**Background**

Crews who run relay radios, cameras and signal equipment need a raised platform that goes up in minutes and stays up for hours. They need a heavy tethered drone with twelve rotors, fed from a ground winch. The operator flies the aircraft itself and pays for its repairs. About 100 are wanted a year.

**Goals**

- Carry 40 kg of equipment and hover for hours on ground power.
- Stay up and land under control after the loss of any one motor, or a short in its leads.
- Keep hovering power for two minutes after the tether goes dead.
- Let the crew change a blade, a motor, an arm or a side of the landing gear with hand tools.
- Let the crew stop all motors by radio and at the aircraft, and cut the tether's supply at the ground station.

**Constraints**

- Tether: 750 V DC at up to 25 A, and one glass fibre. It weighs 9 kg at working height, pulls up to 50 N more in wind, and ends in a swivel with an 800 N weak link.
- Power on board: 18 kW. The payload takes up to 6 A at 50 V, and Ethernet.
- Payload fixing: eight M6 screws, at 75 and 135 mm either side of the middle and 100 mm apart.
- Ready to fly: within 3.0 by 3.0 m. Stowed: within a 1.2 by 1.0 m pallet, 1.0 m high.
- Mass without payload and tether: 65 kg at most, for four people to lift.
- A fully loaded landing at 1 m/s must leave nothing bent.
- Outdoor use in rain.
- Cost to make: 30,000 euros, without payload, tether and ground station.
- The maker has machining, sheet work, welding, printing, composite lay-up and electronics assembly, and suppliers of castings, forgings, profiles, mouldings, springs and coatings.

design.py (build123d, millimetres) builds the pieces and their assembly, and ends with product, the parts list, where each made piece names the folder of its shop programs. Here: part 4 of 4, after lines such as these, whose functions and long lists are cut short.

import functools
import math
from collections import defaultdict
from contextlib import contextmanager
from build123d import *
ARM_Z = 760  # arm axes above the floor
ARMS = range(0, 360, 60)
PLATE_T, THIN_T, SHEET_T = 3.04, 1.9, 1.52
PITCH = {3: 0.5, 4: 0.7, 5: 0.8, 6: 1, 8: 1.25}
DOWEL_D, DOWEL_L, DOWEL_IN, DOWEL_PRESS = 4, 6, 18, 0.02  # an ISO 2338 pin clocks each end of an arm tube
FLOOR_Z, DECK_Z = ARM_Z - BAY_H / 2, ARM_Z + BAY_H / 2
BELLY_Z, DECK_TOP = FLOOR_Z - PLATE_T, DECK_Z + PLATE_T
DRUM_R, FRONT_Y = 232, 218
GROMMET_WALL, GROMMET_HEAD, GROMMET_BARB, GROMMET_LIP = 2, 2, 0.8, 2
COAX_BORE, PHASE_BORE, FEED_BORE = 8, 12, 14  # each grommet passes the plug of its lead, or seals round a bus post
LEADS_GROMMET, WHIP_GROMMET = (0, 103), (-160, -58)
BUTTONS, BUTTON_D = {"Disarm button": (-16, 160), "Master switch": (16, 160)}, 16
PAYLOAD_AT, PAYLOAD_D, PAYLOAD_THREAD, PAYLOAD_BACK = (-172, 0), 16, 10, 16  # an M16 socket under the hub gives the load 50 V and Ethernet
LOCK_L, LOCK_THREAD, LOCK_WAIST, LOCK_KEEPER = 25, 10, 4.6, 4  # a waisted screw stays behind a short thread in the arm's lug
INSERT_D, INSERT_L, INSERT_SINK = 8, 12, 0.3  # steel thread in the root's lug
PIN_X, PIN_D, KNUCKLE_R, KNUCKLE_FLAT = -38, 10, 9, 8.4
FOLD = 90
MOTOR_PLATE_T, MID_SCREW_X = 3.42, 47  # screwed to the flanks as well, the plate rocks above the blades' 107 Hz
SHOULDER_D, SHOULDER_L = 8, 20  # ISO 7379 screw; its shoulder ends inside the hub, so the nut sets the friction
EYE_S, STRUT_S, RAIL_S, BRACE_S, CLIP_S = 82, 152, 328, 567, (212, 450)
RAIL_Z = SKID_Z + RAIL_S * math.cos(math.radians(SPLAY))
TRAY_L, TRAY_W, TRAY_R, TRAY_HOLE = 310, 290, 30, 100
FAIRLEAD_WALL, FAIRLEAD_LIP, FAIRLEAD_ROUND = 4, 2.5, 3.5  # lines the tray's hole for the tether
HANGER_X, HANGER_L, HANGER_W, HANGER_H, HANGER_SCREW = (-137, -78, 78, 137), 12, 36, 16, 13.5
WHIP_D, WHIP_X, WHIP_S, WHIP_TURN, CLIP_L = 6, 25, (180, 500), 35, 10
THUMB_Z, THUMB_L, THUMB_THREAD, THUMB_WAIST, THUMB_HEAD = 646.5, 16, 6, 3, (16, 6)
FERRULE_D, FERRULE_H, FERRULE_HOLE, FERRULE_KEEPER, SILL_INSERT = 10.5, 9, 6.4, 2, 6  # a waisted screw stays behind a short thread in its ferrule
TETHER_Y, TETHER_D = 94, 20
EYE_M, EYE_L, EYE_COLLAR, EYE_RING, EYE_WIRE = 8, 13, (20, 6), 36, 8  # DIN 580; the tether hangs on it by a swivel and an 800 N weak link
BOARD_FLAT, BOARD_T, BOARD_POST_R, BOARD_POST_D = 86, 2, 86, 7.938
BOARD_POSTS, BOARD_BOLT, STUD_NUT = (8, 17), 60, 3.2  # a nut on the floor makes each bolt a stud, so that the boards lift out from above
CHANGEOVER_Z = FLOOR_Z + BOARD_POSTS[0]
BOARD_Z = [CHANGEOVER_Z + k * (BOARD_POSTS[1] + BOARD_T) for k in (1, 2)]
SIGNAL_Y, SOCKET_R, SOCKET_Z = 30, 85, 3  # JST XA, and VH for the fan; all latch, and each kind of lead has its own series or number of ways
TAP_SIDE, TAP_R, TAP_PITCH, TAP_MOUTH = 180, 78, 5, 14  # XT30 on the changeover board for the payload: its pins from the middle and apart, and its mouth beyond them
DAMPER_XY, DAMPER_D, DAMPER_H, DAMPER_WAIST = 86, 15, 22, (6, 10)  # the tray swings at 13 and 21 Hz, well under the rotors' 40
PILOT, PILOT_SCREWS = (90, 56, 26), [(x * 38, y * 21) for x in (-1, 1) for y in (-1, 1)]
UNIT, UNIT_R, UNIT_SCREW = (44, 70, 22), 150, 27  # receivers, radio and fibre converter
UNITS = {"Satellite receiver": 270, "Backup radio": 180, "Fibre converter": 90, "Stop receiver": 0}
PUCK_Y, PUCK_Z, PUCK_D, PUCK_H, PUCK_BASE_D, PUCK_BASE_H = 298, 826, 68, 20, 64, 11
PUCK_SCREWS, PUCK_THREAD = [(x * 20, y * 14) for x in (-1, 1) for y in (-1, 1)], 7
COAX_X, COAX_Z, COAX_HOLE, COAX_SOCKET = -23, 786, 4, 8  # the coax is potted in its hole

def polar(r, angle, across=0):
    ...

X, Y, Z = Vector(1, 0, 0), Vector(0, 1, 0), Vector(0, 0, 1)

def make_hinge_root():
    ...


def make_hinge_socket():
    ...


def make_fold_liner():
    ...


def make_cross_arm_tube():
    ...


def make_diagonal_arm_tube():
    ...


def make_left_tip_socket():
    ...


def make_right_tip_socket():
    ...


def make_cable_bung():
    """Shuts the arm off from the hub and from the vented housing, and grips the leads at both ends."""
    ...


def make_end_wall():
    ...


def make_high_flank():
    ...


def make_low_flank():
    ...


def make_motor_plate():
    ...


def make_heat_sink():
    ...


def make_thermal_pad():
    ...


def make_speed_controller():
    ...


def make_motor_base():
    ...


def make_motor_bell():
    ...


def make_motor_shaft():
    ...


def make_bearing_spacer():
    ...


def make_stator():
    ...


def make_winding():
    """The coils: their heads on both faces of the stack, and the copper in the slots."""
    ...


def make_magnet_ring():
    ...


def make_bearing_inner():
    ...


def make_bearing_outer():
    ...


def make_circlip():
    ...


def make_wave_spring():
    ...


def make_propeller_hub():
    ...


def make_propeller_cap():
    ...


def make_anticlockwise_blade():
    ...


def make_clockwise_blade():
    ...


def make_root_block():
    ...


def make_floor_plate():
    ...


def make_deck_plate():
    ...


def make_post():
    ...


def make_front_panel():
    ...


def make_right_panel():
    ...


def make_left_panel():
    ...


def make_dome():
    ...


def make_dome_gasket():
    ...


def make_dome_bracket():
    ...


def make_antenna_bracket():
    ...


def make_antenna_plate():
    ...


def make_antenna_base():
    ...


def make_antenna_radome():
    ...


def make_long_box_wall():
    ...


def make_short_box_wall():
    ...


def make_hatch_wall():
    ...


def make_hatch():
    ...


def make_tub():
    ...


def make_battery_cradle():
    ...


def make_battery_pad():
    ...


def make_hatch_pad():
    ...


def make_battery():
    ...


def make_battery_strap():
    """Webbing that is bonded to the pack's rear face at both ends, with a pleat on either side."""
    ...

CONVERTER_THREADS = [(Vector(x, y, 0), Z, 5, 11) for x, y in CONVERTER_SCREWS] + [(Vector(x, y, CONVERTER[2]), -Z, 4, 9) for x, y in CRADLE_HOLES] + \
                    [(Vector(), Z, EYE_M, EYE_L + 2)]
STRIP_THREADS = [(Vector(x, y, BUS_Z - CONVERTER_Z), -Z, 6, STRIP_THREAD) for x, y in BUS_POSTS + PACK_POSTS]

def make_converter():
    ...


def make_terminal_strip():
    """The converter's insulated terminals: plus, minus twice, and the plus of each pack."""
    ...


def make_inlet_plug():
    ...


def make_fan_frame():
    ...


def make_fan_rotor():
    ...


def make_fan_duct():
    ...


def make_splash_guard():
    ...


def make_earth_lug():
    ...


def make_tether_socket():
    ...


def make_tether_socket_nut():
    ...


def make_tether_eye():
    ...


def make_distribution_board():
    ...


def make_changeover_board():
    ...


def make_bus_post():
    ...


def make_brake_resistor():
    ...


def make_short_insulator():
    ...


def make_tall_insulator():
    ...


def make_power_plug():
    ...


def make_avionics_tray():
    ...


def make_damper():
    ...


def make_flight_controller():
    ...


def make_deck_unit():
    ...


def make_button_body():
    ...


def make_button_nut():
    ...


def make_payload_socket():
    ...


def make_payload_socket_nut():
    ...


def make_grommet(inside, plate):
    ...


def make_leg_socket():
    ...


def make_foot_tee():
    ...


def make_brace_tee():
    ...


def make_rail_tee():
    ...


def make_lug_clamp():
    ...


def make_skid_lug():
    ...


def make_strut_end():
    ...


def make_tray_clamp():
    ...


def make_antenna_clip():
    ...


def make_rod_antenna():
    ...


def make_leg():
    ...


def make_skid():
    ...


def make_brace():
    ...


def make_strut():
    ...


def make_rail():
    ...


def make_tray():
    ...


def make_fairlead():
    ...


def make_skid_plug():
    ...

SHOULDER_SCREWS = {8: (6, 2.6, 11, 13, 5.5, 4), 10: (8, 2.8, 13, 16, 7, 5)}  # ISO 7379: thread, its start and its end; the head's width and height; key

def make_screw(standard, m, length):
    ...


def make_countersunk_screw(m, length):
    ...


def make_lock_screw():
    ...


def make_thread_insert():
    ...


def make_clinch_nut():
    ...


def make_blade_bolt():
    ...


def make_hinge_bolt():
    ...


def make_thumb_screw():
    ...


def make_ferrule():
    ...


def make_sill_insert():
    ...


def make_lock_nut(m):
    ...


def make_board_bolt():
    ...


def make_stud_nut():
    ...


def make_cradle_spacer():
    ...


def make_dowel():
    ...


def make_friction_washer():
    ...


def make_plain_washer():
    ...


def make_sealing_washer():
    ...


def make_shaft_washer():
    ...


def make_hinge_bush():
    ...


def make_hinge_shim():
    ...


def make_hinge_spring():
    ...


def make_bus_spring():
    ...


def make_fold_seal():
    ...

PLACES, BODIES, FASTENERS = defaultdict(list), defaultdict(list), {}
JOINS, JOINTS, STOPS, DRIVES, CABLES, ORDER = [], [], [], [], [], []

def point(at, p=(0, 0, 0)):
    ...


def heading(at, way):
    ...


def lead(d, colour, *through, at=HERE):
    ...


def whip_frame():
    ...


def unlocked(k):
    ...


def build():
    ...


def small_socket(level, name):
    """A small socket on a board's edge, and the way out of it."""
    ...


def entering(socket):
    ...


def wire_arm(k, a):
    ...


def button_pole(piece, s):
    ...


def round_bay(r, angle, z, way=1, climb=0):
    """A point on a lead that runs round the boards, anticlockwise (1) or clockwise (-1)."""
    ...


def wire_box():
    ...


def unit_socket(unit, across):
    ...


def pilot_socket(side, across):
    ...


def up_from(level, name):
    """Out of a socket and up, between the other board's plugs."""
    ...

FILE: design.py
def wire_avionics():
    for level, s in enumerate((1, -1)):
        lead(3.5, "grey", *up_from(level, "pilot"), ((s * 76, s * 48, DECK_TOP + 9), (0.1 * s, -s, 0.4)), ((s * 70, s * 18, DECK_TOP + 32), (-s, -s, 0.7)), pilot_socket(180 * level, 10))
        lead(3.5, "grey", *up_from(level, "throttle"), pilot_socket(90 + 180 * level, -15))
    low, high = (small_socket(level, "link") for level in (0, 1))
    between = BOARD_Z[1] - 3
    lead(3, "red", low, ((-98, -16, between - 3), (0, -1, 0.2)), *[round_bay(101, a, between) for a in (210, 270, 330)], ((99, -16, between + 1), (0, 1, 0.2)), entering(high))
    for unit, side in UNITS.items():
        lead(3.5, "grey", unit_socket(unit, 0), pilot_socket(side, 0))
    lead(3, "blue", small_socket(0, "stop"), ((-108, -42, between - 4), (-0.2, -0.6, 1)), ((-88, -56, DECK_Z - 14), (1, 0, 0.3)), ((-40, -46, DECK_Z - 5), (1, 0.2, 0)),
         ((70, -22, DECK_Z - 3), (1, 0.1, 0.2)), entering(unit_socket("Stop receiver", -20)))
    lead(3, "blue", *up_from(1, "stop"), ((100, 27, DECK_Z), (0.4, -0.4, 1)), entering(unit_socket("Stop receiver", 20)))
    lead(3, "red", button_pole("Disarm button", -1), ((-48, 140, DECK_Z - 16), (-1, -0.8, 0)), round_bay(138, 138, DECK_Z - 20, 1, -0.3), ((-130, 10, low[0].Z), -Y),
         entering(small_socket(0, "disarm")))
    lead(3, "red", button_pole("Disarm button", 1), ((16, 152, DECK_Z - 17), (1, -0.3, 0)), round_bay(140, 60, DECK_Z - 9, -1), ((116, 48, high[0].Z + 8), (0.2, -1, -0.2)),
         entering(small_socket(1, "disarm")))
    for s in (1, -1):
        x = s * COAX_X
        outside = [((x, -s * PUCK_Y, PUCK_Z - 8), -Z), ((x, s * (30 - PUCK_Y), COAX_Z), Y * s), ((x, s * (12 - FRONT_Y), COAX_Z), Y * s)]
        inside = [((x, -112, COAX_Z), Y), ((x, -99, DECK_Z + 2), Z)] if s > 0 else [((x, -60, COAX_Z), -Y)]
        lead(2.8, "black", *outside, *inside, entering(unit_socket("Satellite receiver", x)))
    up_leg = heading(whip_frame(), Z)
    x, y = WHIP_GROMMET
    lead(2.8, "black", *[(point(whip_frame(), (WHIP_X, 0, s)), up_leg) for s in (WHIP_S[1], BRACE_S + 30)], ((x, y, BELLY_Z - 6), Z), ((x, y, FLOOR_Z + 20), Z),
         ((-114, -42, DECK_Z - 12), (1, 0.5, 0)), ((-97, -28, DECK_Z + 2), Z), entering(unit_socket("Backup radio", 22)))


def wire_payload():
    (x, y), back, z = PAYLOAD_AT, BELLY_Z + PAYLOAD_BACK, CHANGEOVER_Z + BOARD_T + SOCKET_Z
    for s, colour in ((1, "red"), (-1, "black")):
        across = s * TAP_PITCH / 2
        lead(3, colour, ((*polar(TAP_R + TAP_MOUTH, TAP_SIDE, -across), z), -X), ((x + 46, y + across, z), -X), ((x + 15, y + across, back + 12), -X), ((x + 3, y + across, back), -Z))
    lead(4, "blue", ((x - 2, y, back), Z), ((x - 2, y + 22, back + 20), Y), ((x + 24, 58, ARM_Z + 4), (1, 0.3, 0.3)), ((-76, 62, DECK_Z - 7), X), ((-14, 70, DECK_Z - 7), (1, 0.4, 0)),
         entering(unit_socket("Fibre converter", -10)))


def wire():
    for k, a in enumerate(ARMS, 1):
        wire_arm(k, a)
    wire_box()
    wire_avionics()
    wire_payload()


GREY, BLACK, RED = "#7b8680 paint", "#202021 anodised aluminium", "#521a14 anodised aluminium"
DARK_STEEL = "#333436 stainless steel"
AL, HARD_AL, SOFT_AL, PROFILE_AL = "aluminium 6061-T6", "aluminium 7075-T6", "aluminium 5052-H32", "aluminium 6063-T6"
MADE = {  # material, finish, pieces
    (HARD_AL, GREY): ["Hinge root", "Hinge socket"],
    (HARD_AL, BLACK): ["Propeller hub", "Propeller cap", "Leg", "Rail"],  # a loaded landing at 1 m/s puts 410 MPa on a leg and 310 on a rail
    (AL, GREY): ["Left tip socket", "Right tip socket", "End wall", "Motor plate", "Root block", "Floor plate", "Deck plate", "Antenna bracket",
                 "Leg socket", "Foot tee", "Brace tee", "Rail tee", "Lug clamp", "Skid lug", "Strut end", "Tray clamp", "Antenna clip", "Antenna plate"],
    (AL, BLACK): ["Cross arm tube", "Diagonal arm tube", "Skid", "Brace", "Strut", "Tray", "Avionics tray", "Dome bracket"],
    (AL, RED): ["Motor base", "Motor bell", "Post"],
    (PROFILE_AL, BLACK): ["Heat sink"],
    (PROFILE_AL, GREY): ["Long box wall", "Short box wall", "Hatch wall"],
    (SOFT_AL, GREY): ["Tub", "Hatch", "High flank", "Low flank"],
    (SOFT_AL, "aluminium"): ["Battery cradle"],
    ("stainless steel 303", "stainless steel"): ["Motor shaft"],
    (AL, "aluminium"): ["Bearing spacer"],
    ("copper", "tin"): ["Bus post"],
    ("ASA", GREY): ["Dome", "Front panel", "Right panel", "Left panel"],
    ("ASA", "black plastic"): ["Fan duct", "Fold liner"],
    ("acetal (POM)", "white plastic"): ["Short insulator", "Tall insulator"],
    ("silicone", "black rubber"): ["Cable bung"],
    ("foam", "#6d7772 rubber"): ["Dome gasket"],
    ("foam", "dark grey rubber"): ["Battery pad", "Hatch pad", "Splash guard"],
    ("FR4", "green"): ["Distribution board", "Changeover board"],
}


def thread(m, start, end, male=False, pitch=None):
    return {"male": male, "d": m, "pitch": pitch or PITCH[m], "from": list(start), "to": list(end)}


def bought(name, material, finish, grams, **more):
    return {"bought": name, "material": material, "finish": finish, "grams": grams, **more}


def shoulder_thread(d):
    m, neck, end = SHOULDER_SCREWS[d][:3]
    return [thread(m, (0, 0, -neck), (0, 0, -end), True)]


def tapped_holes(threads):
    return [thread(m, mouth, mouth + way * depth) for mouth, way, m, depth in threads]


MOTOR_KIT = "frameless outer-rotor motor 90 x 20, 36 slots, 42 poles, 100 rpm/V, 60 V, 50 A continuous, 75 A peak, 2.9 kW"
POWER_UNIT = "airborne DC converter 750 V to 50 V, 18 kW, isolated, with input fuse, contactor, two hold-on inputs, CAN, M6 terminals, steel thread inserts and two battery docks"
PACK_UNIT = "lithium polymer pack 12S in a hard case, 44.4 V 10 Ah, 30 C, 60 C for 10 s, with handle, blade socket, fuse, cut-off switch, balancing protection board and thermistor"
PUCK = "multi-band GNSS antenna 68 mm, four M3 holes, SMA"
FAN = "splash-proof axial fan with brushless motor, 60 x 60 x 25, 12 V 11 W, 12000 rpm, 90 m3/h"
TETHER_SOCKET = "hybrid panel socket M20, two poles and earth, 1000 V 32 A, with one fibre, IP67"
PAYLOAD_SOCKET = "hybrid panel socket M16, keyed, two poles 63 V 12 A and four screened contacts for Ethernet, IP67 also unplugged, with its panel seal"
BUTTON = "panel push button 16 mm, latching, two poles, flush, 3 A, IP67 with its panel seal"
BUSHING = "barbed push-in cable bushing, {} mm bore, for a {} mm hole in {:.1f} mm plate"
UNIT_THREADS = [thread(3, (0, s * UNIT_SCREW, 0), (0, s * UNIT_SCREW, 8)) for s in (1, -1)]
BOUGHT = {
    "Stator": bought(MOTOR_KIT, "electrical steel", "dark grey steel", 300),
    "Winding": bought(MOTOR_KIT, "copper", "copper", 117),
    "Magnet ring": bought(MOTOR_KIT, "steel with neodymium magnets", "#3a3a3c paint", 225),
    "Clockwise blade": bought("folding propeller blade 34 x 11.5 inch, clockwise, carbon fibre", "carbon fibre", "#2c2c2e plastic", 80),
    "Anticlockwise blade": bought("folding propeller blade 34 x 11.5 inch, anticlockwise, carbon fibre", "carbon fibre", "#2c2c2e plastic", 80),
    "Speed controller": bought("potted field-oriented motor controller, 60 V 80 A, CAN, with a pulse input to fall back on and an enable input", "aluminium and epoxy", "black plastic", 70),
    "Thermal pad": bought("thermal gap pad 49 x 25 x 1.5, 6 W/mK", "silicone", "light blue rubber", 3),
    "Converter": bought(POWER_UNIT, "aluminium", BLACK, 6150, threads=tapped_holes(CONVERTER_THREADS)),
    "Terminal strip": bought(POWER_UNIT, "pbt, glass-filled", "black plastic", 250, threads=tapped_holes(STRIP_THREADS)),
    "Inlet plug": bought("round cable plug, two poles and earth, keyed, latching, 1000 V 32 A", "nylon and copper", "orange plastic", 14),
    "Battery": bought(PACK_UNIT, "lithium polymer", "dark blue plastic", 2746),
    "Battery strap": bought(PACK_UNIT, "polyester webbing", "red fabric", 4),
    "Brake resistor": bought("wirewound brake resistor in an aluminium housing, 0.5 ohm 100 W, 2.5 kJ pulse", "aluminium", "#b39a3a anodised aluminium", 120),
    "Fan frame": bought(FAN, "pbt, glass-filled", "black plastic", 72),
    "Fan rotor": bought(FAN, "pbt, glass-filled", "dark grey plastic", 38),
    "Tether socket": bought(TETHER_SOCKET, "aluminium", "black paint", 40, threads=[thread(TETHER_D, (0, 0, 0), (0, 0, 12), True, 1)]),
    "Tether socket nut": bought(TETHER_SOCKET + ", its nut", "nickel brass", "nickel", 6, threads=[thread(TETHER_D, (0, 0, 0), (0, 0, 4), pitch=1)]),
    "Tether eye": bought("eye bolt DIN580 M8, 140 kg, steel C15E, zinc-plated", "forged steel C15E", "zinc steel", 47, threads=[thread(EYE_M, (0, 0, -EYE_L), (0, 0, 0), True)]),
    # Only the socket of each pair is soldered; its plug pulls off with the lead, and is drawn as one with it
    "Power plug": bought("XT90 board socket with its plug, keyed, 90 A", "nylon and brass", "yellow plastic", 15),
    "Flight controller": bought("flight controller, three inertial sensors, barometer, compass, two CAN buses, twelve pulse outputs, 5 V 3 W", "aluminium", "#d9731a plastic", 110,
                                threads=[thread(3, (x, y, 0), (x, y, 8)) for x, y in PILOT_SCREWS]),
    "Satellite receiver": bought("dual-antenna RTK GNSS receiver, 5 V 1.5 W", "aluminium", "dark grey paint", 70, threads=UNIT_THREADS),
    "Backup radio": bought("telemetry radio 900 MHz, 5 V 2 W", "aluminium", "blue paint", 60, threads=UNIT_THREADS),
    "Fibre converter": bought("fibre to Ethernet converter, two ports, 5 V 2 W", "aluminium", "aluminium", 70, threads=UNIT_THREADS),
    "Stop receiver": bought("radio emergency stop receiver 868 MHz, two channels, each with its own 5 V input and a contact that it holds shut, 1 W", "ASA", "yellow plastic", 50, threads=UNIT_THREADS),
    "Antenna base": bought(PUCK, "aluminium", "#b39a3a paint", 60, threads=[thread(3, (x, y, 0), (x, y, PUCK_THREAD)) for x, y in PUCK_SCREWS]),
    "Antenna radome": bought(PUCK, "ASA", "white plastic", 40),
    "Rod antenna": bought("rod antenna 900 MHz, 6 x 320, SMA", "glass fibre", "black plastic", 25),
    **{piece: bought(BUTTON + lamp, "stainless steel 304", "stainless steel", 16, threads=[thread(BUTTON_D, (0, 0, 0), (0, 0, -15), True, 1)])
       for piece, lamp in zip(BUTTONS, ("", ", with a 50 V ring lamp"))},
    **{piece + " nut": bought("panel nut M16 x 1", "nickel brass", "nickel", 2.4, threads=[thread(BUTTON_D, (0, 0, 0), (0, 0, 3), pitch=1)]) for piece in BUTTONS},
    "Payload socket": bought(PAYLOAD_SOCKET, "nickel brass", "nickel", 22, threads=[thread(PAYLOAD_D, (0, 0, 0), (0, 0, -PAYLOAD_THREAD), True, 1)]),
    "Payload socket nut": bought("panel nut M16 x 1", "nickel brass", "nickel", 2.4, threads=[thread(PAYLOAD_D, (0, 0, 0), (0, 0, 3), pitch=1)]),
    "Damper": bought("silicone gel vibration mount 15 x 22, 6 mm waist, two M4 holes, 0.85 N/mm along and 0.3 N/mm across", "steel and silicone rubber", "black rubber", 7,
                     threads=[thread(4, (0, 0, 0), (0, 0, 5.5)), thread(4, (0, 0, DAMPER_H), (0, 0, DAMPER_H - 5.5))]),
    **{piece: bought(BUSHING.format(inside, inside + 2 * GROMMET_WALL, plate), "rubber EPDM", "black rubber", grams)
       for piece, inside, plate, grams in (("Grommet", COAX_BORE, PLATE_T, 1), ("Motor grommet", PHASE_BORE, MOTOR_PLATE_T, 1.2), ("Feed grommet", FEED_BORE, PLATE_T, 1.4))},
    "Fairlead": bought(BUSHING.format(TRAY_HOLE, TRAY_HOLE + 2 * FAIRLEAD_WALL, PLATE_T), "polyurethane rubber", "black rubber", 14),
    "Skid plug": bought("rubber end plug for tube dia. 25.4 x 1.6", "rubber", "black rubber", 6),
    "Cradle spacer": bought("round spacer for M4, 8 x 4.3 x 3, glass-filled nylon", "nylon, glass-filled", "black plastic", 0.2),
    "Friction washer": bought("plastic washer M8, 8.4 x 24 x 2, wide, nylon", "nylon", "black plastic", 0.9),
    "Blade bolt": bought("shoulder screw 8 x 20, M6, ISO 7379, 12.9", "alloy steel 12.9", "blackened steel", 15.1, threads=shoulder_thread(SHOULDER_D)),
    "Hinge bolt": bought("shoulder screw 10 x 30, M8, ISO 7379, 12.9", "alloy steel 12.9", "blackened steel", 32.7, threads=shoulder_thread(PIN_D)),
    "Hinge shim": bought("shim washer DIN 988 10 x 16 x 1, stainless", "stainless steel", "stainless steel", 0.95),
    "Hinge spring": bought("conical spring washer DIN 6796 M8, 8.4 x 18 x 2", "spring steel", "zinc steel", 3.1),
    "Bus spring": bought("conical spring washer DIN 6796 M6, 6.4 x 14 x 1.5", "spring steel", "zinc steel", 1.4),
    "Thumb screw": bought("captive knurled thumb screw M4 x 16, waisted, 6 mm of thread, with a hexagon socket, stainless", "stainless steel", "stainless steel", 10.3,
                          threads=[thread(4, (0, 0, THUMB_THREAD - THUMB_L), (0, 0, -THUMB_L), True)]),
    "Ferrule": bought("self-clinching retainer for a captive M4 screw, 10.5 x 9, stainless", "stainless steel", "stainless steel", 5.2),
    "Sill insert": bought("thin-walled thread insert M4 x 6, outside M6, screw-locking, steel", "hardened steel", "zinc steel", 0.7,
                          threads=[thread(SILL_INSERT, (0, 0, 0), (0, 0, THUMB_THREAD), True), thread(4, (0, 0, 0), (0, 0, THUMB_THREAD))]),
    "Blade washer": {"bought": "ISO7089 M6", "finish": DARK_STEEL},
    "Lock screw": bought("captive socket cap screw M6 x 25, waisted, 10 mm of thread, stainless A4-80", "stainless steel", DARK_STEEL, 6.5,
                         threads=[thread(6, (0, 0, LOCK_THREAD - LOCK_L), (0, 0, -LOCK_L), True)]),
    "Lock screw washer": {"bought": "ISO7089 M6", "finish": DARK_STEEL},
    "Thread insert": bought("thin-walled thread insert M6 x 12, outside M8, screw-locking, steel", "hardened steel", "zinc steel", 1.9,
                            threads=[thread(INSERT_D, (0, 0, 0), (0, 0, INSERT_L), True), thread(6, (0, 0, 0), (0, 0, INSERT_L))]),
    "Clinch nut": {"bought": "CLINCH M4"},
    "Circlip": bought("bore circlip DIN 472 28 x 1.2, groove 29.4 x 1.3", "spring steel", "blackened spring steel", 1.777),
    "Wave spring": bought("wave spring washer for bearing 6001, 27.6 x 23 x 0.3, 40 N", "spring steel", "bright steel", 0.431, flexible=True),
    "Sealing washer": bought("flat rubber washer for M3, 3 x 6 x 1, 70 Shore A", "rubber EPDM", "#6d7772 rubber", 0.03),
    "Earth lug": bought("bare ring terminal 2.5 mm2, M4", "copper, tinned", "tin", 1.2),
    "Countersunk screw": {"bought": "ISO10642 M4x8", "finish": "stainless steel"},
    "Tray screw": {"bought": "ISO10642 M3x8", "finish": "stainless steel"},
    "Board bolt": {"bought": f"ISO4017 M4x{BOARD_BOLT}", "finish": "stainless steel"},
    "Stud nut": {"bought": "ISO4032 M4", "finish": "stainless steel"},
    **{piece: bought("large or penny washer ISO7093 M6, 18 x 1.6, stainless", "stainless steel", "stainless steel", 2.8) for piece in ("Shaft washer", "Bus washer")},
    "Hinge bush": bought("flanged bush 10 x 12 x 8.5, flange 17 x 1, solid bronze, run dry", "phosphor bronze", "bronze", 3.6),
    "Bearing outer ring": {"bought": "BEARING 6902"},  # with two rubber seals and C3 play
    "Bearing inner ring": {"bought": "BEARING 6902"},
    "Dowel": {"bought": f"ISO2338 {DOWEL_D}x{DOWEL_L}", "finish": "stainless steel"},
    "Fold seal": {"bought": "ORING 36x2"},
    "Lock nut M4": {"bought": "ISO10511 M4", "finish": "stainless steel"},
    "Lock nut M5": {"bought": "ISO7040 M5", "finish": "stainless steel"},
    "Lock nut M6": {"bought": "ISO7040 M6", "finish": DARK_STEEL},
    "Lock nut M8": {"bought": "ISO7040 M8", "finish": DARK_STEEL},
}


def copies(piece, shape):
    return [at * shape for at in PLACES[piece]]


if __name__ == "__main__":
    build()
    wire()
    assembly = Compound(children=[
        *copies("Skid", make_skid()),  # Skid
        *copies("Foot tee", make_foot_tee()),  # Foot tee
        *copies("Skid lug", make_skid_lug()),  # Skid lug
        *copies("Skid plug", make_skid_plug()),  # Skid plug
        *copies("Leg", make_leg()),  # Leg
        *copies("Lug clamp", make_lug_clamp()),  # Lug clamp
        *copies("Strut", make_strut()),  # Strut
        *copies("Strut end", make_strut_end()),  # Strut end
        *copies("Lock nut M5", make_lock_nut(5)),  # Lock nut M5
        *copies("Antenna clip", make_antenna_clip()),  # Antenna clip
        *copies("Rail tee", make_rail_tee()),  # Rail tee
        *copies("Rod antenna", make_rod_antenna()),  # Rod antenna
        *copies("Brace", make_brace()),  # Brace
        *copies("Brace tee", make_brace_tee()),  # Brace tee
        *copies("Leg socket", make_leg_socket()),  # Leg socket
        *copies("Rail", make_rail()),  # Rail
        *copies("Tray clamp", make_tray_clamp()),  # Tray clamp
        *copies("Lock nut M4", make_lock_nut(4)),  # Lock nut M4
        *copies("Tray", make_tray()),  # Tray
        *copies("Tray screw", make_countersunk_screw(3, 8)),  # Tray screw
        *copies("Fairlead", make_fairlead()),  # Fairlead
        *copies("Floor plate", make_floor_plate()),  # Floor plate
        *copies("Root block", make_root_block()),  # Root block
        *copies("Post", make_post()),  # Post
        *copies("Grommet", make_grommet(COAX_BORE, PLATE_T)),  # Grommet
        *copies("Feed grommet", make_grommet(FEED_BORE, PLATE_T)),  # Feed grommet
        *copies("Disarm button", make_button_body()),  # Disarm button
        *copies("Disarm button nut", make_button_nut()),  # Disarm button nut
        *copies("Master switch", make_button_body()),  # Master switch
        *copies("Master switch nut", make_button_nut()),  # Master switch nut
        *copies("Payload socket", make_payload_socket()),  # Payload socket
        *copies("Payload socket nut", make_payload_socket_nut()),  # Payload socket nut
        *copies("Board bolt", make_board_bolt()),  # Board bolt
        *copies("Stud nut", make_stud_nut()),  # Stud nut
        *copies("Short insulator", make_short_insulator()),  # Short insulator
        *copies("Distribution board", make_distribution_board()),  # Distribution board
        *copies("Power plug", make_power_plug()),  # Power plug
        *copies("Changeover board", make_changeover_board()),  # Changeover board
        *copies("Bus post", make_bus_post()),  # Bus post
        *copies("Bus washer", make_shaft_washer()),  # Bus washer
        *copies("Bus spring", make_bus_spring()),  # Bus spring
        *copies("Brake resistor", make_brake_resistor()),  # Brake resistor
        *copies("Tall insulator", make_tall_insulator()),  # Tall insulator
        *copies("Long box wall", make_long_box_wall()),  # Long box wall
        *copies("Short box wall", make_short_box_wall()),  # Short box wall
        *copies("Hatch wall", make_hatch_wall()),  # Hatch wall
        *copies("Hatch", make_hatch()),  # Hatch
        *copies("Sill insert", make_sill_insert()),  # Sill insert
        *copies("Ferrule", make_ferrule()),  # Ferrule
        *copies("Thumb screw", make_thumb_screw()),  # Thumb screw
        *copies("Battery pad", make_battery_pad()),  # Battery pad
        *copies("Hatch pad", make_hatch_pad()),  # Hatch pad
        *copies("Battery cradle", make_battery_cradle()),  # Battery cradle
        *copies("Cradle spacer", make_cradle_spacer()),  # Cradle spacer
        *copies("Battery", make_battery()),  # Battery
        *copies("Battery strap", make_battery_strap()),  # Battery strap
        *copies("Tub", make_tub()),  # Tub
        *copies("Fan frame", make_fan_frame()),  # Fan frame
        *copies("Fan rotor", make_fan_rotor()),  # Fan rotor
        *copies("Fan duct", make_fan_duct()),  # Fan duct
        *copies("Tether socket", make_tether_socket()),  # Tether socket
        *copies("Tether socket nut", make_tether_socket_nut()),  # Tether socket nut
        *copies("Earth lug", make_earth_lug()),  # Earth lug
        *copies("Converter", make_converter()),  # Converter
        *copies("Terminal strip", make_terminal_strip()),  # Terminal strip
        *copies("Inlet plug", make_inlet_plug()),  # Inlet plug
        *copies("Splash guard", make_splash_guard()),  # Splash guard
        *copies("Tether eye", make_tether_eye()),  # Tether eye
        *copies("Front panel", make_front_panel()),  # Front panel
        *copies("Antenna bracket", make_antenna_bracket()),  # Antenna bracket
        *copies("Antenna plate", make_antenna_plate()),  # Antenna plate
        *copies("Countersunk screw", make_countersunk_screw(4, 8)),  # Countersunk screw
        *copies("Antenna base", make_antenna_base()),  # Antenna base
        *copies("Antenna radome", make_antenna_radome()),  # Antenna radome
        *copies("Right panel", make_right_panel()),  # Right panel
        *copies("Left panel", make_left_panel()),  # Left panel
        *copies("Deck plate", make_deck_plate()),  # Deck plate
        *copies("Dome bracket", make_dome_bracket()),  # Dome bracket
        *copies("Satellite receiver", make_deck_unit()),  # Satellite receiver
        *copies("Backup radio", make_deck_unit()),  # Backup radio
        *copies("Fibre converter", make_deck_unit()),  # Fibre converter
        *copies("Stop receiver", make_deck_unit()),  # Stop receiver
        *copies("Damper", make_damper()),  # Damper
        *copies("Avionics tray", make_avionics_tray()),  # Avionics tray
        *copies("Flight controller", make_flight_controller()),  # Flight controller
        *copies("Dome gasket", make_dome_gasket()),  # Dome gasket
        *copies("Dome", make_dome()),  # Dome
        *copies("Sealing washer", make_sealing_washer()),  # Sealing washer
        *copies("Hinge root", make_hinge_root()),  # Hinge root
        *copies("Thread insert", make_thread_insert()),  # Thread insert
        *copies("Fold seal", make_fold_seal()),  # Fold seal
        *copies("Left tip socket", make_left_tip_socket()),  # Left tip socket
        *copies("Cable bung", make_cable_bung()),  # Cable bung
        *copies("Low flank", make_low_flank()),  # Low flank
        *copies("Clinch nut", make_clinch_nut()),  # Clinch nut
        *copies("Heat sink", make_heat_sink()),  # Heat sink
        *copies("Thermal pad", make_thermal_pad()),  # Thermal pad
        *copies("Speed controller", make_speed_controller()),  # Speed controller
        *copies("High flank", make_high_flank()),  # High flank
        *copies("End wall", make_end_wall()),  # End wall
        *copies("Motor base", make_motor_base()),  # Motor base
        *copies("Wave spring", make_wave_spring()),  # Wave spring
        *copies("Circlip", make_circlip()),  # Circlip
        *copies("Bearing outer ring", make_bearing_outer()),  # Bearing outer ring
        *copies("Bearing inner ring", make_bearing_inner()),  # Bearing inner ring
        *copies("Bearing spacer", make_bearing_spacer()),  # Bearing spacer
        *copies("Stator", make_stator()),  # Stator
        *copies("Winding", make_winding()),  # Winding
        *copies("Motor bell", make_motor_bell()),  # Motor bell
        *copies("Motor shaft", make_motor_shaft()),  # Motor shaft
        *copies("Magnet ring", make_magnet_ring()),  # Magnet ring
        *copies("Shaft washer", make_shaft_washer()),  # Shaft washer
        *copies("Motor plate", make_motor_plate()),  # Motor plate
        *copies("Motor grommet", make_grommet(PHASE_BORE, MOTOR_PLATE_T)),  # Motor grommet
        *copies("Cross arm tube", make_cross_arm_tube()),  # Cross arm tube
        *copies("Dowel", make_dowel()),  # Dowel
        *copies("Hinge socket", make_hinge_socket()),  # Hinge socket
        *copies("Hinge bush", make_hinge_bush()),  # Hinge bush
        *copies("Hinge bolt", make_hinge_bolt()),  # Hinge bolt
        *copies("Hinge shim", make_hinge_shim()),  # Hinge shim
        *copies("Hinge spring", make_hinge_spring()),  # Hinge spring
        *copies("Lock nut M8", make_lock_nut(8)),  # Lock nut M8
        *copies("Fold liner", make_fold_liner()),  # Fold liner
        *copies("Lock screw washer", make_plain_washer()),  # Lock screw washer
        *copies("Lock screw", make_lock_screw()),  # Lock screw
        *copies("Propeller hub", make_propeller_hub()),  # Propeller hub
        *copies("Friction washer", make_friction_washer()),  # Friction washer
        *copies("Clockwise blade", make_clockwise_blade()),  # Clockwise blade
        *copies("Propeller cap", make_propeller_cap()),  # Propeller cap
        *copies("Blade bolt", make_blade_bolt()),  # Blade bolt
        *copies("Blade washer", make_plain_washer()),  # Blade washer
        *copies("Lock nut M6", make_lock_nut(6)),  # Lock nut M6
        *copies("Anticlockwise blade", make_anticlockwise_blade()),  # Anticlockwise blade
        *copies("Right tip socket", make_right_tip_socket()),  # Right tip socket
        *copies("Diagonal arm tube", make_diagonal_arm_tube()),  # Diagonal arm tube
        *copies("Cap screw M4x12", make_screw("ISO4762", 4, 12)),  # Cap screw M4x12
        *copies("Cap screw M4x30", make_screw("ISO4762", 4, 30)),  # Cap screw M4x30
        *copies("Cap screw M5x10", make_screw("ISO4762", 5, 10)),  # Cap screw M5x10
        *copies("Cap screw M5x16", make_screw("ISO4762", 5, 16)),  # Cap screw M5x16
        *copies("Cap screw M6x12", make_screw("ISO4762", 6, 12)),  # Cap screw M6x12
        *copies("Cap screw M6x30", make_screw("ISO4762", 6, 30)),  # Cap screw M6x30

        *copies("Cap screw M6x70", make_screw("ISO4762", 6, 70)),  # Cap screw M6x70
        *copies("Button screw M3x6", make_screw("ISO7380", 3, 6)),  # Button screw M3x6
        *copies("Button screw M3x8", make_screw("ISO7380", 3, 8)),  # Button screw M3x8
        *copies("Button screw M3x10", make_screw("ISO7380", 3, 10)),  # Button screw M3x10
        *copies("Button screw M4x6", make_screw("ISO7380", 4, 6)),  # Button screw M4x6
        *copies("Button screw M4x8", make_screw("ISO7380", 4, 8)),  # Button screw M4x8
        *copies("Button screw M4x10", make_screw("ISO7380", 4, 10)),  # Button screw M4x10
        *copies("Button screw M4x12", make_screw("ISO7380", 4, 12)),  # Button screw M4x12
        *copies("Button screw M4x16", make_screw("ISO7380", 4, 16)),  # Button screw M4x16
        *copies("Button screw M4x35", make_screw("ISO7380", 4, 35)),  # Button screw M4x35
        *copies("Button screw M4x40", make_screw("ISO7380", 4, 40)),  # Button screw M4x40
        *copies("Button screw M5x10", make_screw("ISO7380", 5, 10)),  # Button screw M5x10
        *copies("Button screw M5x25", make_screw("ISO7380", 5, 25)),  # Button screw M5x25
    ])

    spin = lambda turns: {f"{level} rotor {k}": way * 360 * turns for k in range(1, 7) for level, way in (("upper", -1), ("lower", 1))}
    hover = lambda turns: {**spin(turns), "fan 1": 720 * turns, "fan 2": 720 * turns}
    stowed = {name: angle for k in range(1, 7) for name, angle in unlocked(k).items()}
    product = {
        "name": "Heavy tethered twelve-rotor drone",
        "yearly": 100,
        "pieces": {**{piece: {"folder": piece.lower().replace(" ", "_"), "material": material, "finish": finish} for (material, finish), pieces in MADE.items() for piece in pieces},
                   **BOUGHT,
                   **{piece: {"bought": f"{standard} M{m}x{length}", "finish": DARK_STEEL if standard == "ISO4762" else "stainless steel"}
                      for piece, (standard, m, length) in FASTENERS.items()}},
        "bodies": dict(BODIES),
        "joins": JOINS,  # each screw that stays in a tapped hole has a nylon locking patch, which is not drawn
        "joints": sorted(JOINTS, key=lambda j: ("blade" in j["name"], "rotor" in j["name"])),
        "stops": STOPS,
        # At 104 kg with leads, payload and tether, a pair of rotors hovers on 170 N, 2510 rpm and 4.3 N m, and the aircraft on 15.4 kW;
        # 50 N of pull on the tether make that 4.5 N m and 16.5 kW. At 7 N m and 3200 rpm a pair gives 280 N, 1.65 times its share of the weight.
        "drives": DRIVES,
        "tools": [{"on": "Tray-1", "at": [0, 0, RAIL_Z + HANGER_H + PLATE_T], "payload_kg": 40}],  # the centre of a load that stands on both sides of the fairlead
        "balances": True,
        # Rails
        #   750 V 25 A: ground station, tether, hybrid socket, three 2.5 mm2 leads, inlet plug, converter (input fuse and contactor inside).
        #     The tether's earth core goes to a stud of its own in the tub, and through the plug to the converter's case, into which the eye is screwed.
        #   50 V 360 A: converter, terminal strip, one plus and two minus posts, bolted through all three boards.
        #     A distribution board takes 155 A in hover, and 385 A at 42 V for the seconds of full thrust.
        #   44 V 20 Ah: two fused 12S packs, docked on the converter, which reads their thermistors. The plus of each goes up a post of its own to the
        #     changeover board, and through an ideal diode to the bus: they give what is asked above 360 A, and hover for three minutes without the tether.
        #     The bus reaches a pack only through 10 ohms and a diode: 0.54 A (0.05 C) at 44 V, and nothing from 49.6 V (4.13 V a cell).
        #   Braking: the controllers feed back 8 A each at most. From 54 V the changeover board switches the brake resistor across the bus,
        #     which then takes 108 A, through a fuse, an XT90 plug and two 4 mm2 leads; so the bus stays under the controllers' 60 V.
        #   12 V 3 A and 5 V 3 A: two fused step-down converters on each distribution board.
        # Loads
        #   Each of the 12 motors: its own 80 A controller in the tip housing, by three 4 mm2 phase leads, whose contacts pass the grommet
        #     singly and then click into a keyed plug; no encoder and no brake, the controller reads the rotor from the windings. Each has
        #     an 80 A fuse on its board, an XT90 plug and a 10 AWG pair (64 A at most), and a five-core lead on a latching plug for CAN, enable,
        #     throttle and return. The leads are gripped in the arm's root and at its tip, and cross the fold in a braided sleeve.
        #   A short in one arm lead costs one motor: its fuse opens, its enable core hangs on 4k7 of its own, and if the CAN bus is pulled down
        #     the other controllers follow their own throttle lines. Ten rotors still give 1400 N for 1020 N of weight, to land with.
        #   The lower distribution board feeds both motors of the arms at 0, 120 and 240 degrees, the upper one the others.
        #   Two fans: 12 V 0.9 A, one from each of them. They blow the converter's 650 W out through its fin channels and the tub's floor,
        #     and fresh air along the underside of each pack and out through the hatch.
        #   Flight controller: 5 V and CAN from both distribution boards, six throttle lines to each, and a data lead to the converter.
        #   Receiver, radio and fibre converter: 5 V and data from the flight controller; coax to the three antennas, fibre to the tether.
        #   Payload: 50 V 6 A from the changeover board, through a 10 A fuse, an XT30 plug and a 1.5 mm2 pair, to the socket under the hub,
        #     which also has Ethernet from the fibre converter's second port. The lead from there to the tray comes with the payload.
        # Stops: each acts by opening a contact, on two channels with leads of their own. A broken lead drops its own channel, which the flight
        #   controller sees: it then refuses to take off, or lands. It also checks that both channels drop at each stop.
        #   Stop receiver and disarm button: on each channel one board's 5 V passes a contact that the receiver holds shut and a pole of the button,
        #     and holds the enable lines of both boards up, through diodes and the link lead. The crew's stop, or the button, opens both channels and
        #     stops all 12 motors. The receiver is fed ahead of its contacts, so it stays alive and is reset from the crew's transmitter.
        #   Master switch: each pole holds one pack's cut-off switch on, and either holds the 750 V contactor; at off all is dead.
        #     A third core in each of its leads takes the bus to its lamp, which so shows whether the aircraft is live.
        #   The ground station's own stop takes the 750 V off the tether.
        "cables": CABLES,
        "order": ORDER,
        "carries": [{"on": ["Tray-1"], "newtons": 400}],
        "show": [{"move": hover(1), "seconds": 1}, {"move": hover(6), "seconds": 2.5, "steady": True},
                 {"move": stowed, "seconds": 1}, {"move": {f"arm {k}": FOLD for k in range(1, 7)}, "seconds": 1.5}],
        "spec": {"grams": 46000,
                 "volts": 50, "watts": 18000,
                 "loads": [{"on": "Motor plate-1", "newtons": 280, "way": [0, 0, 1]}]},  # full thrust of one pair of rotors
    }
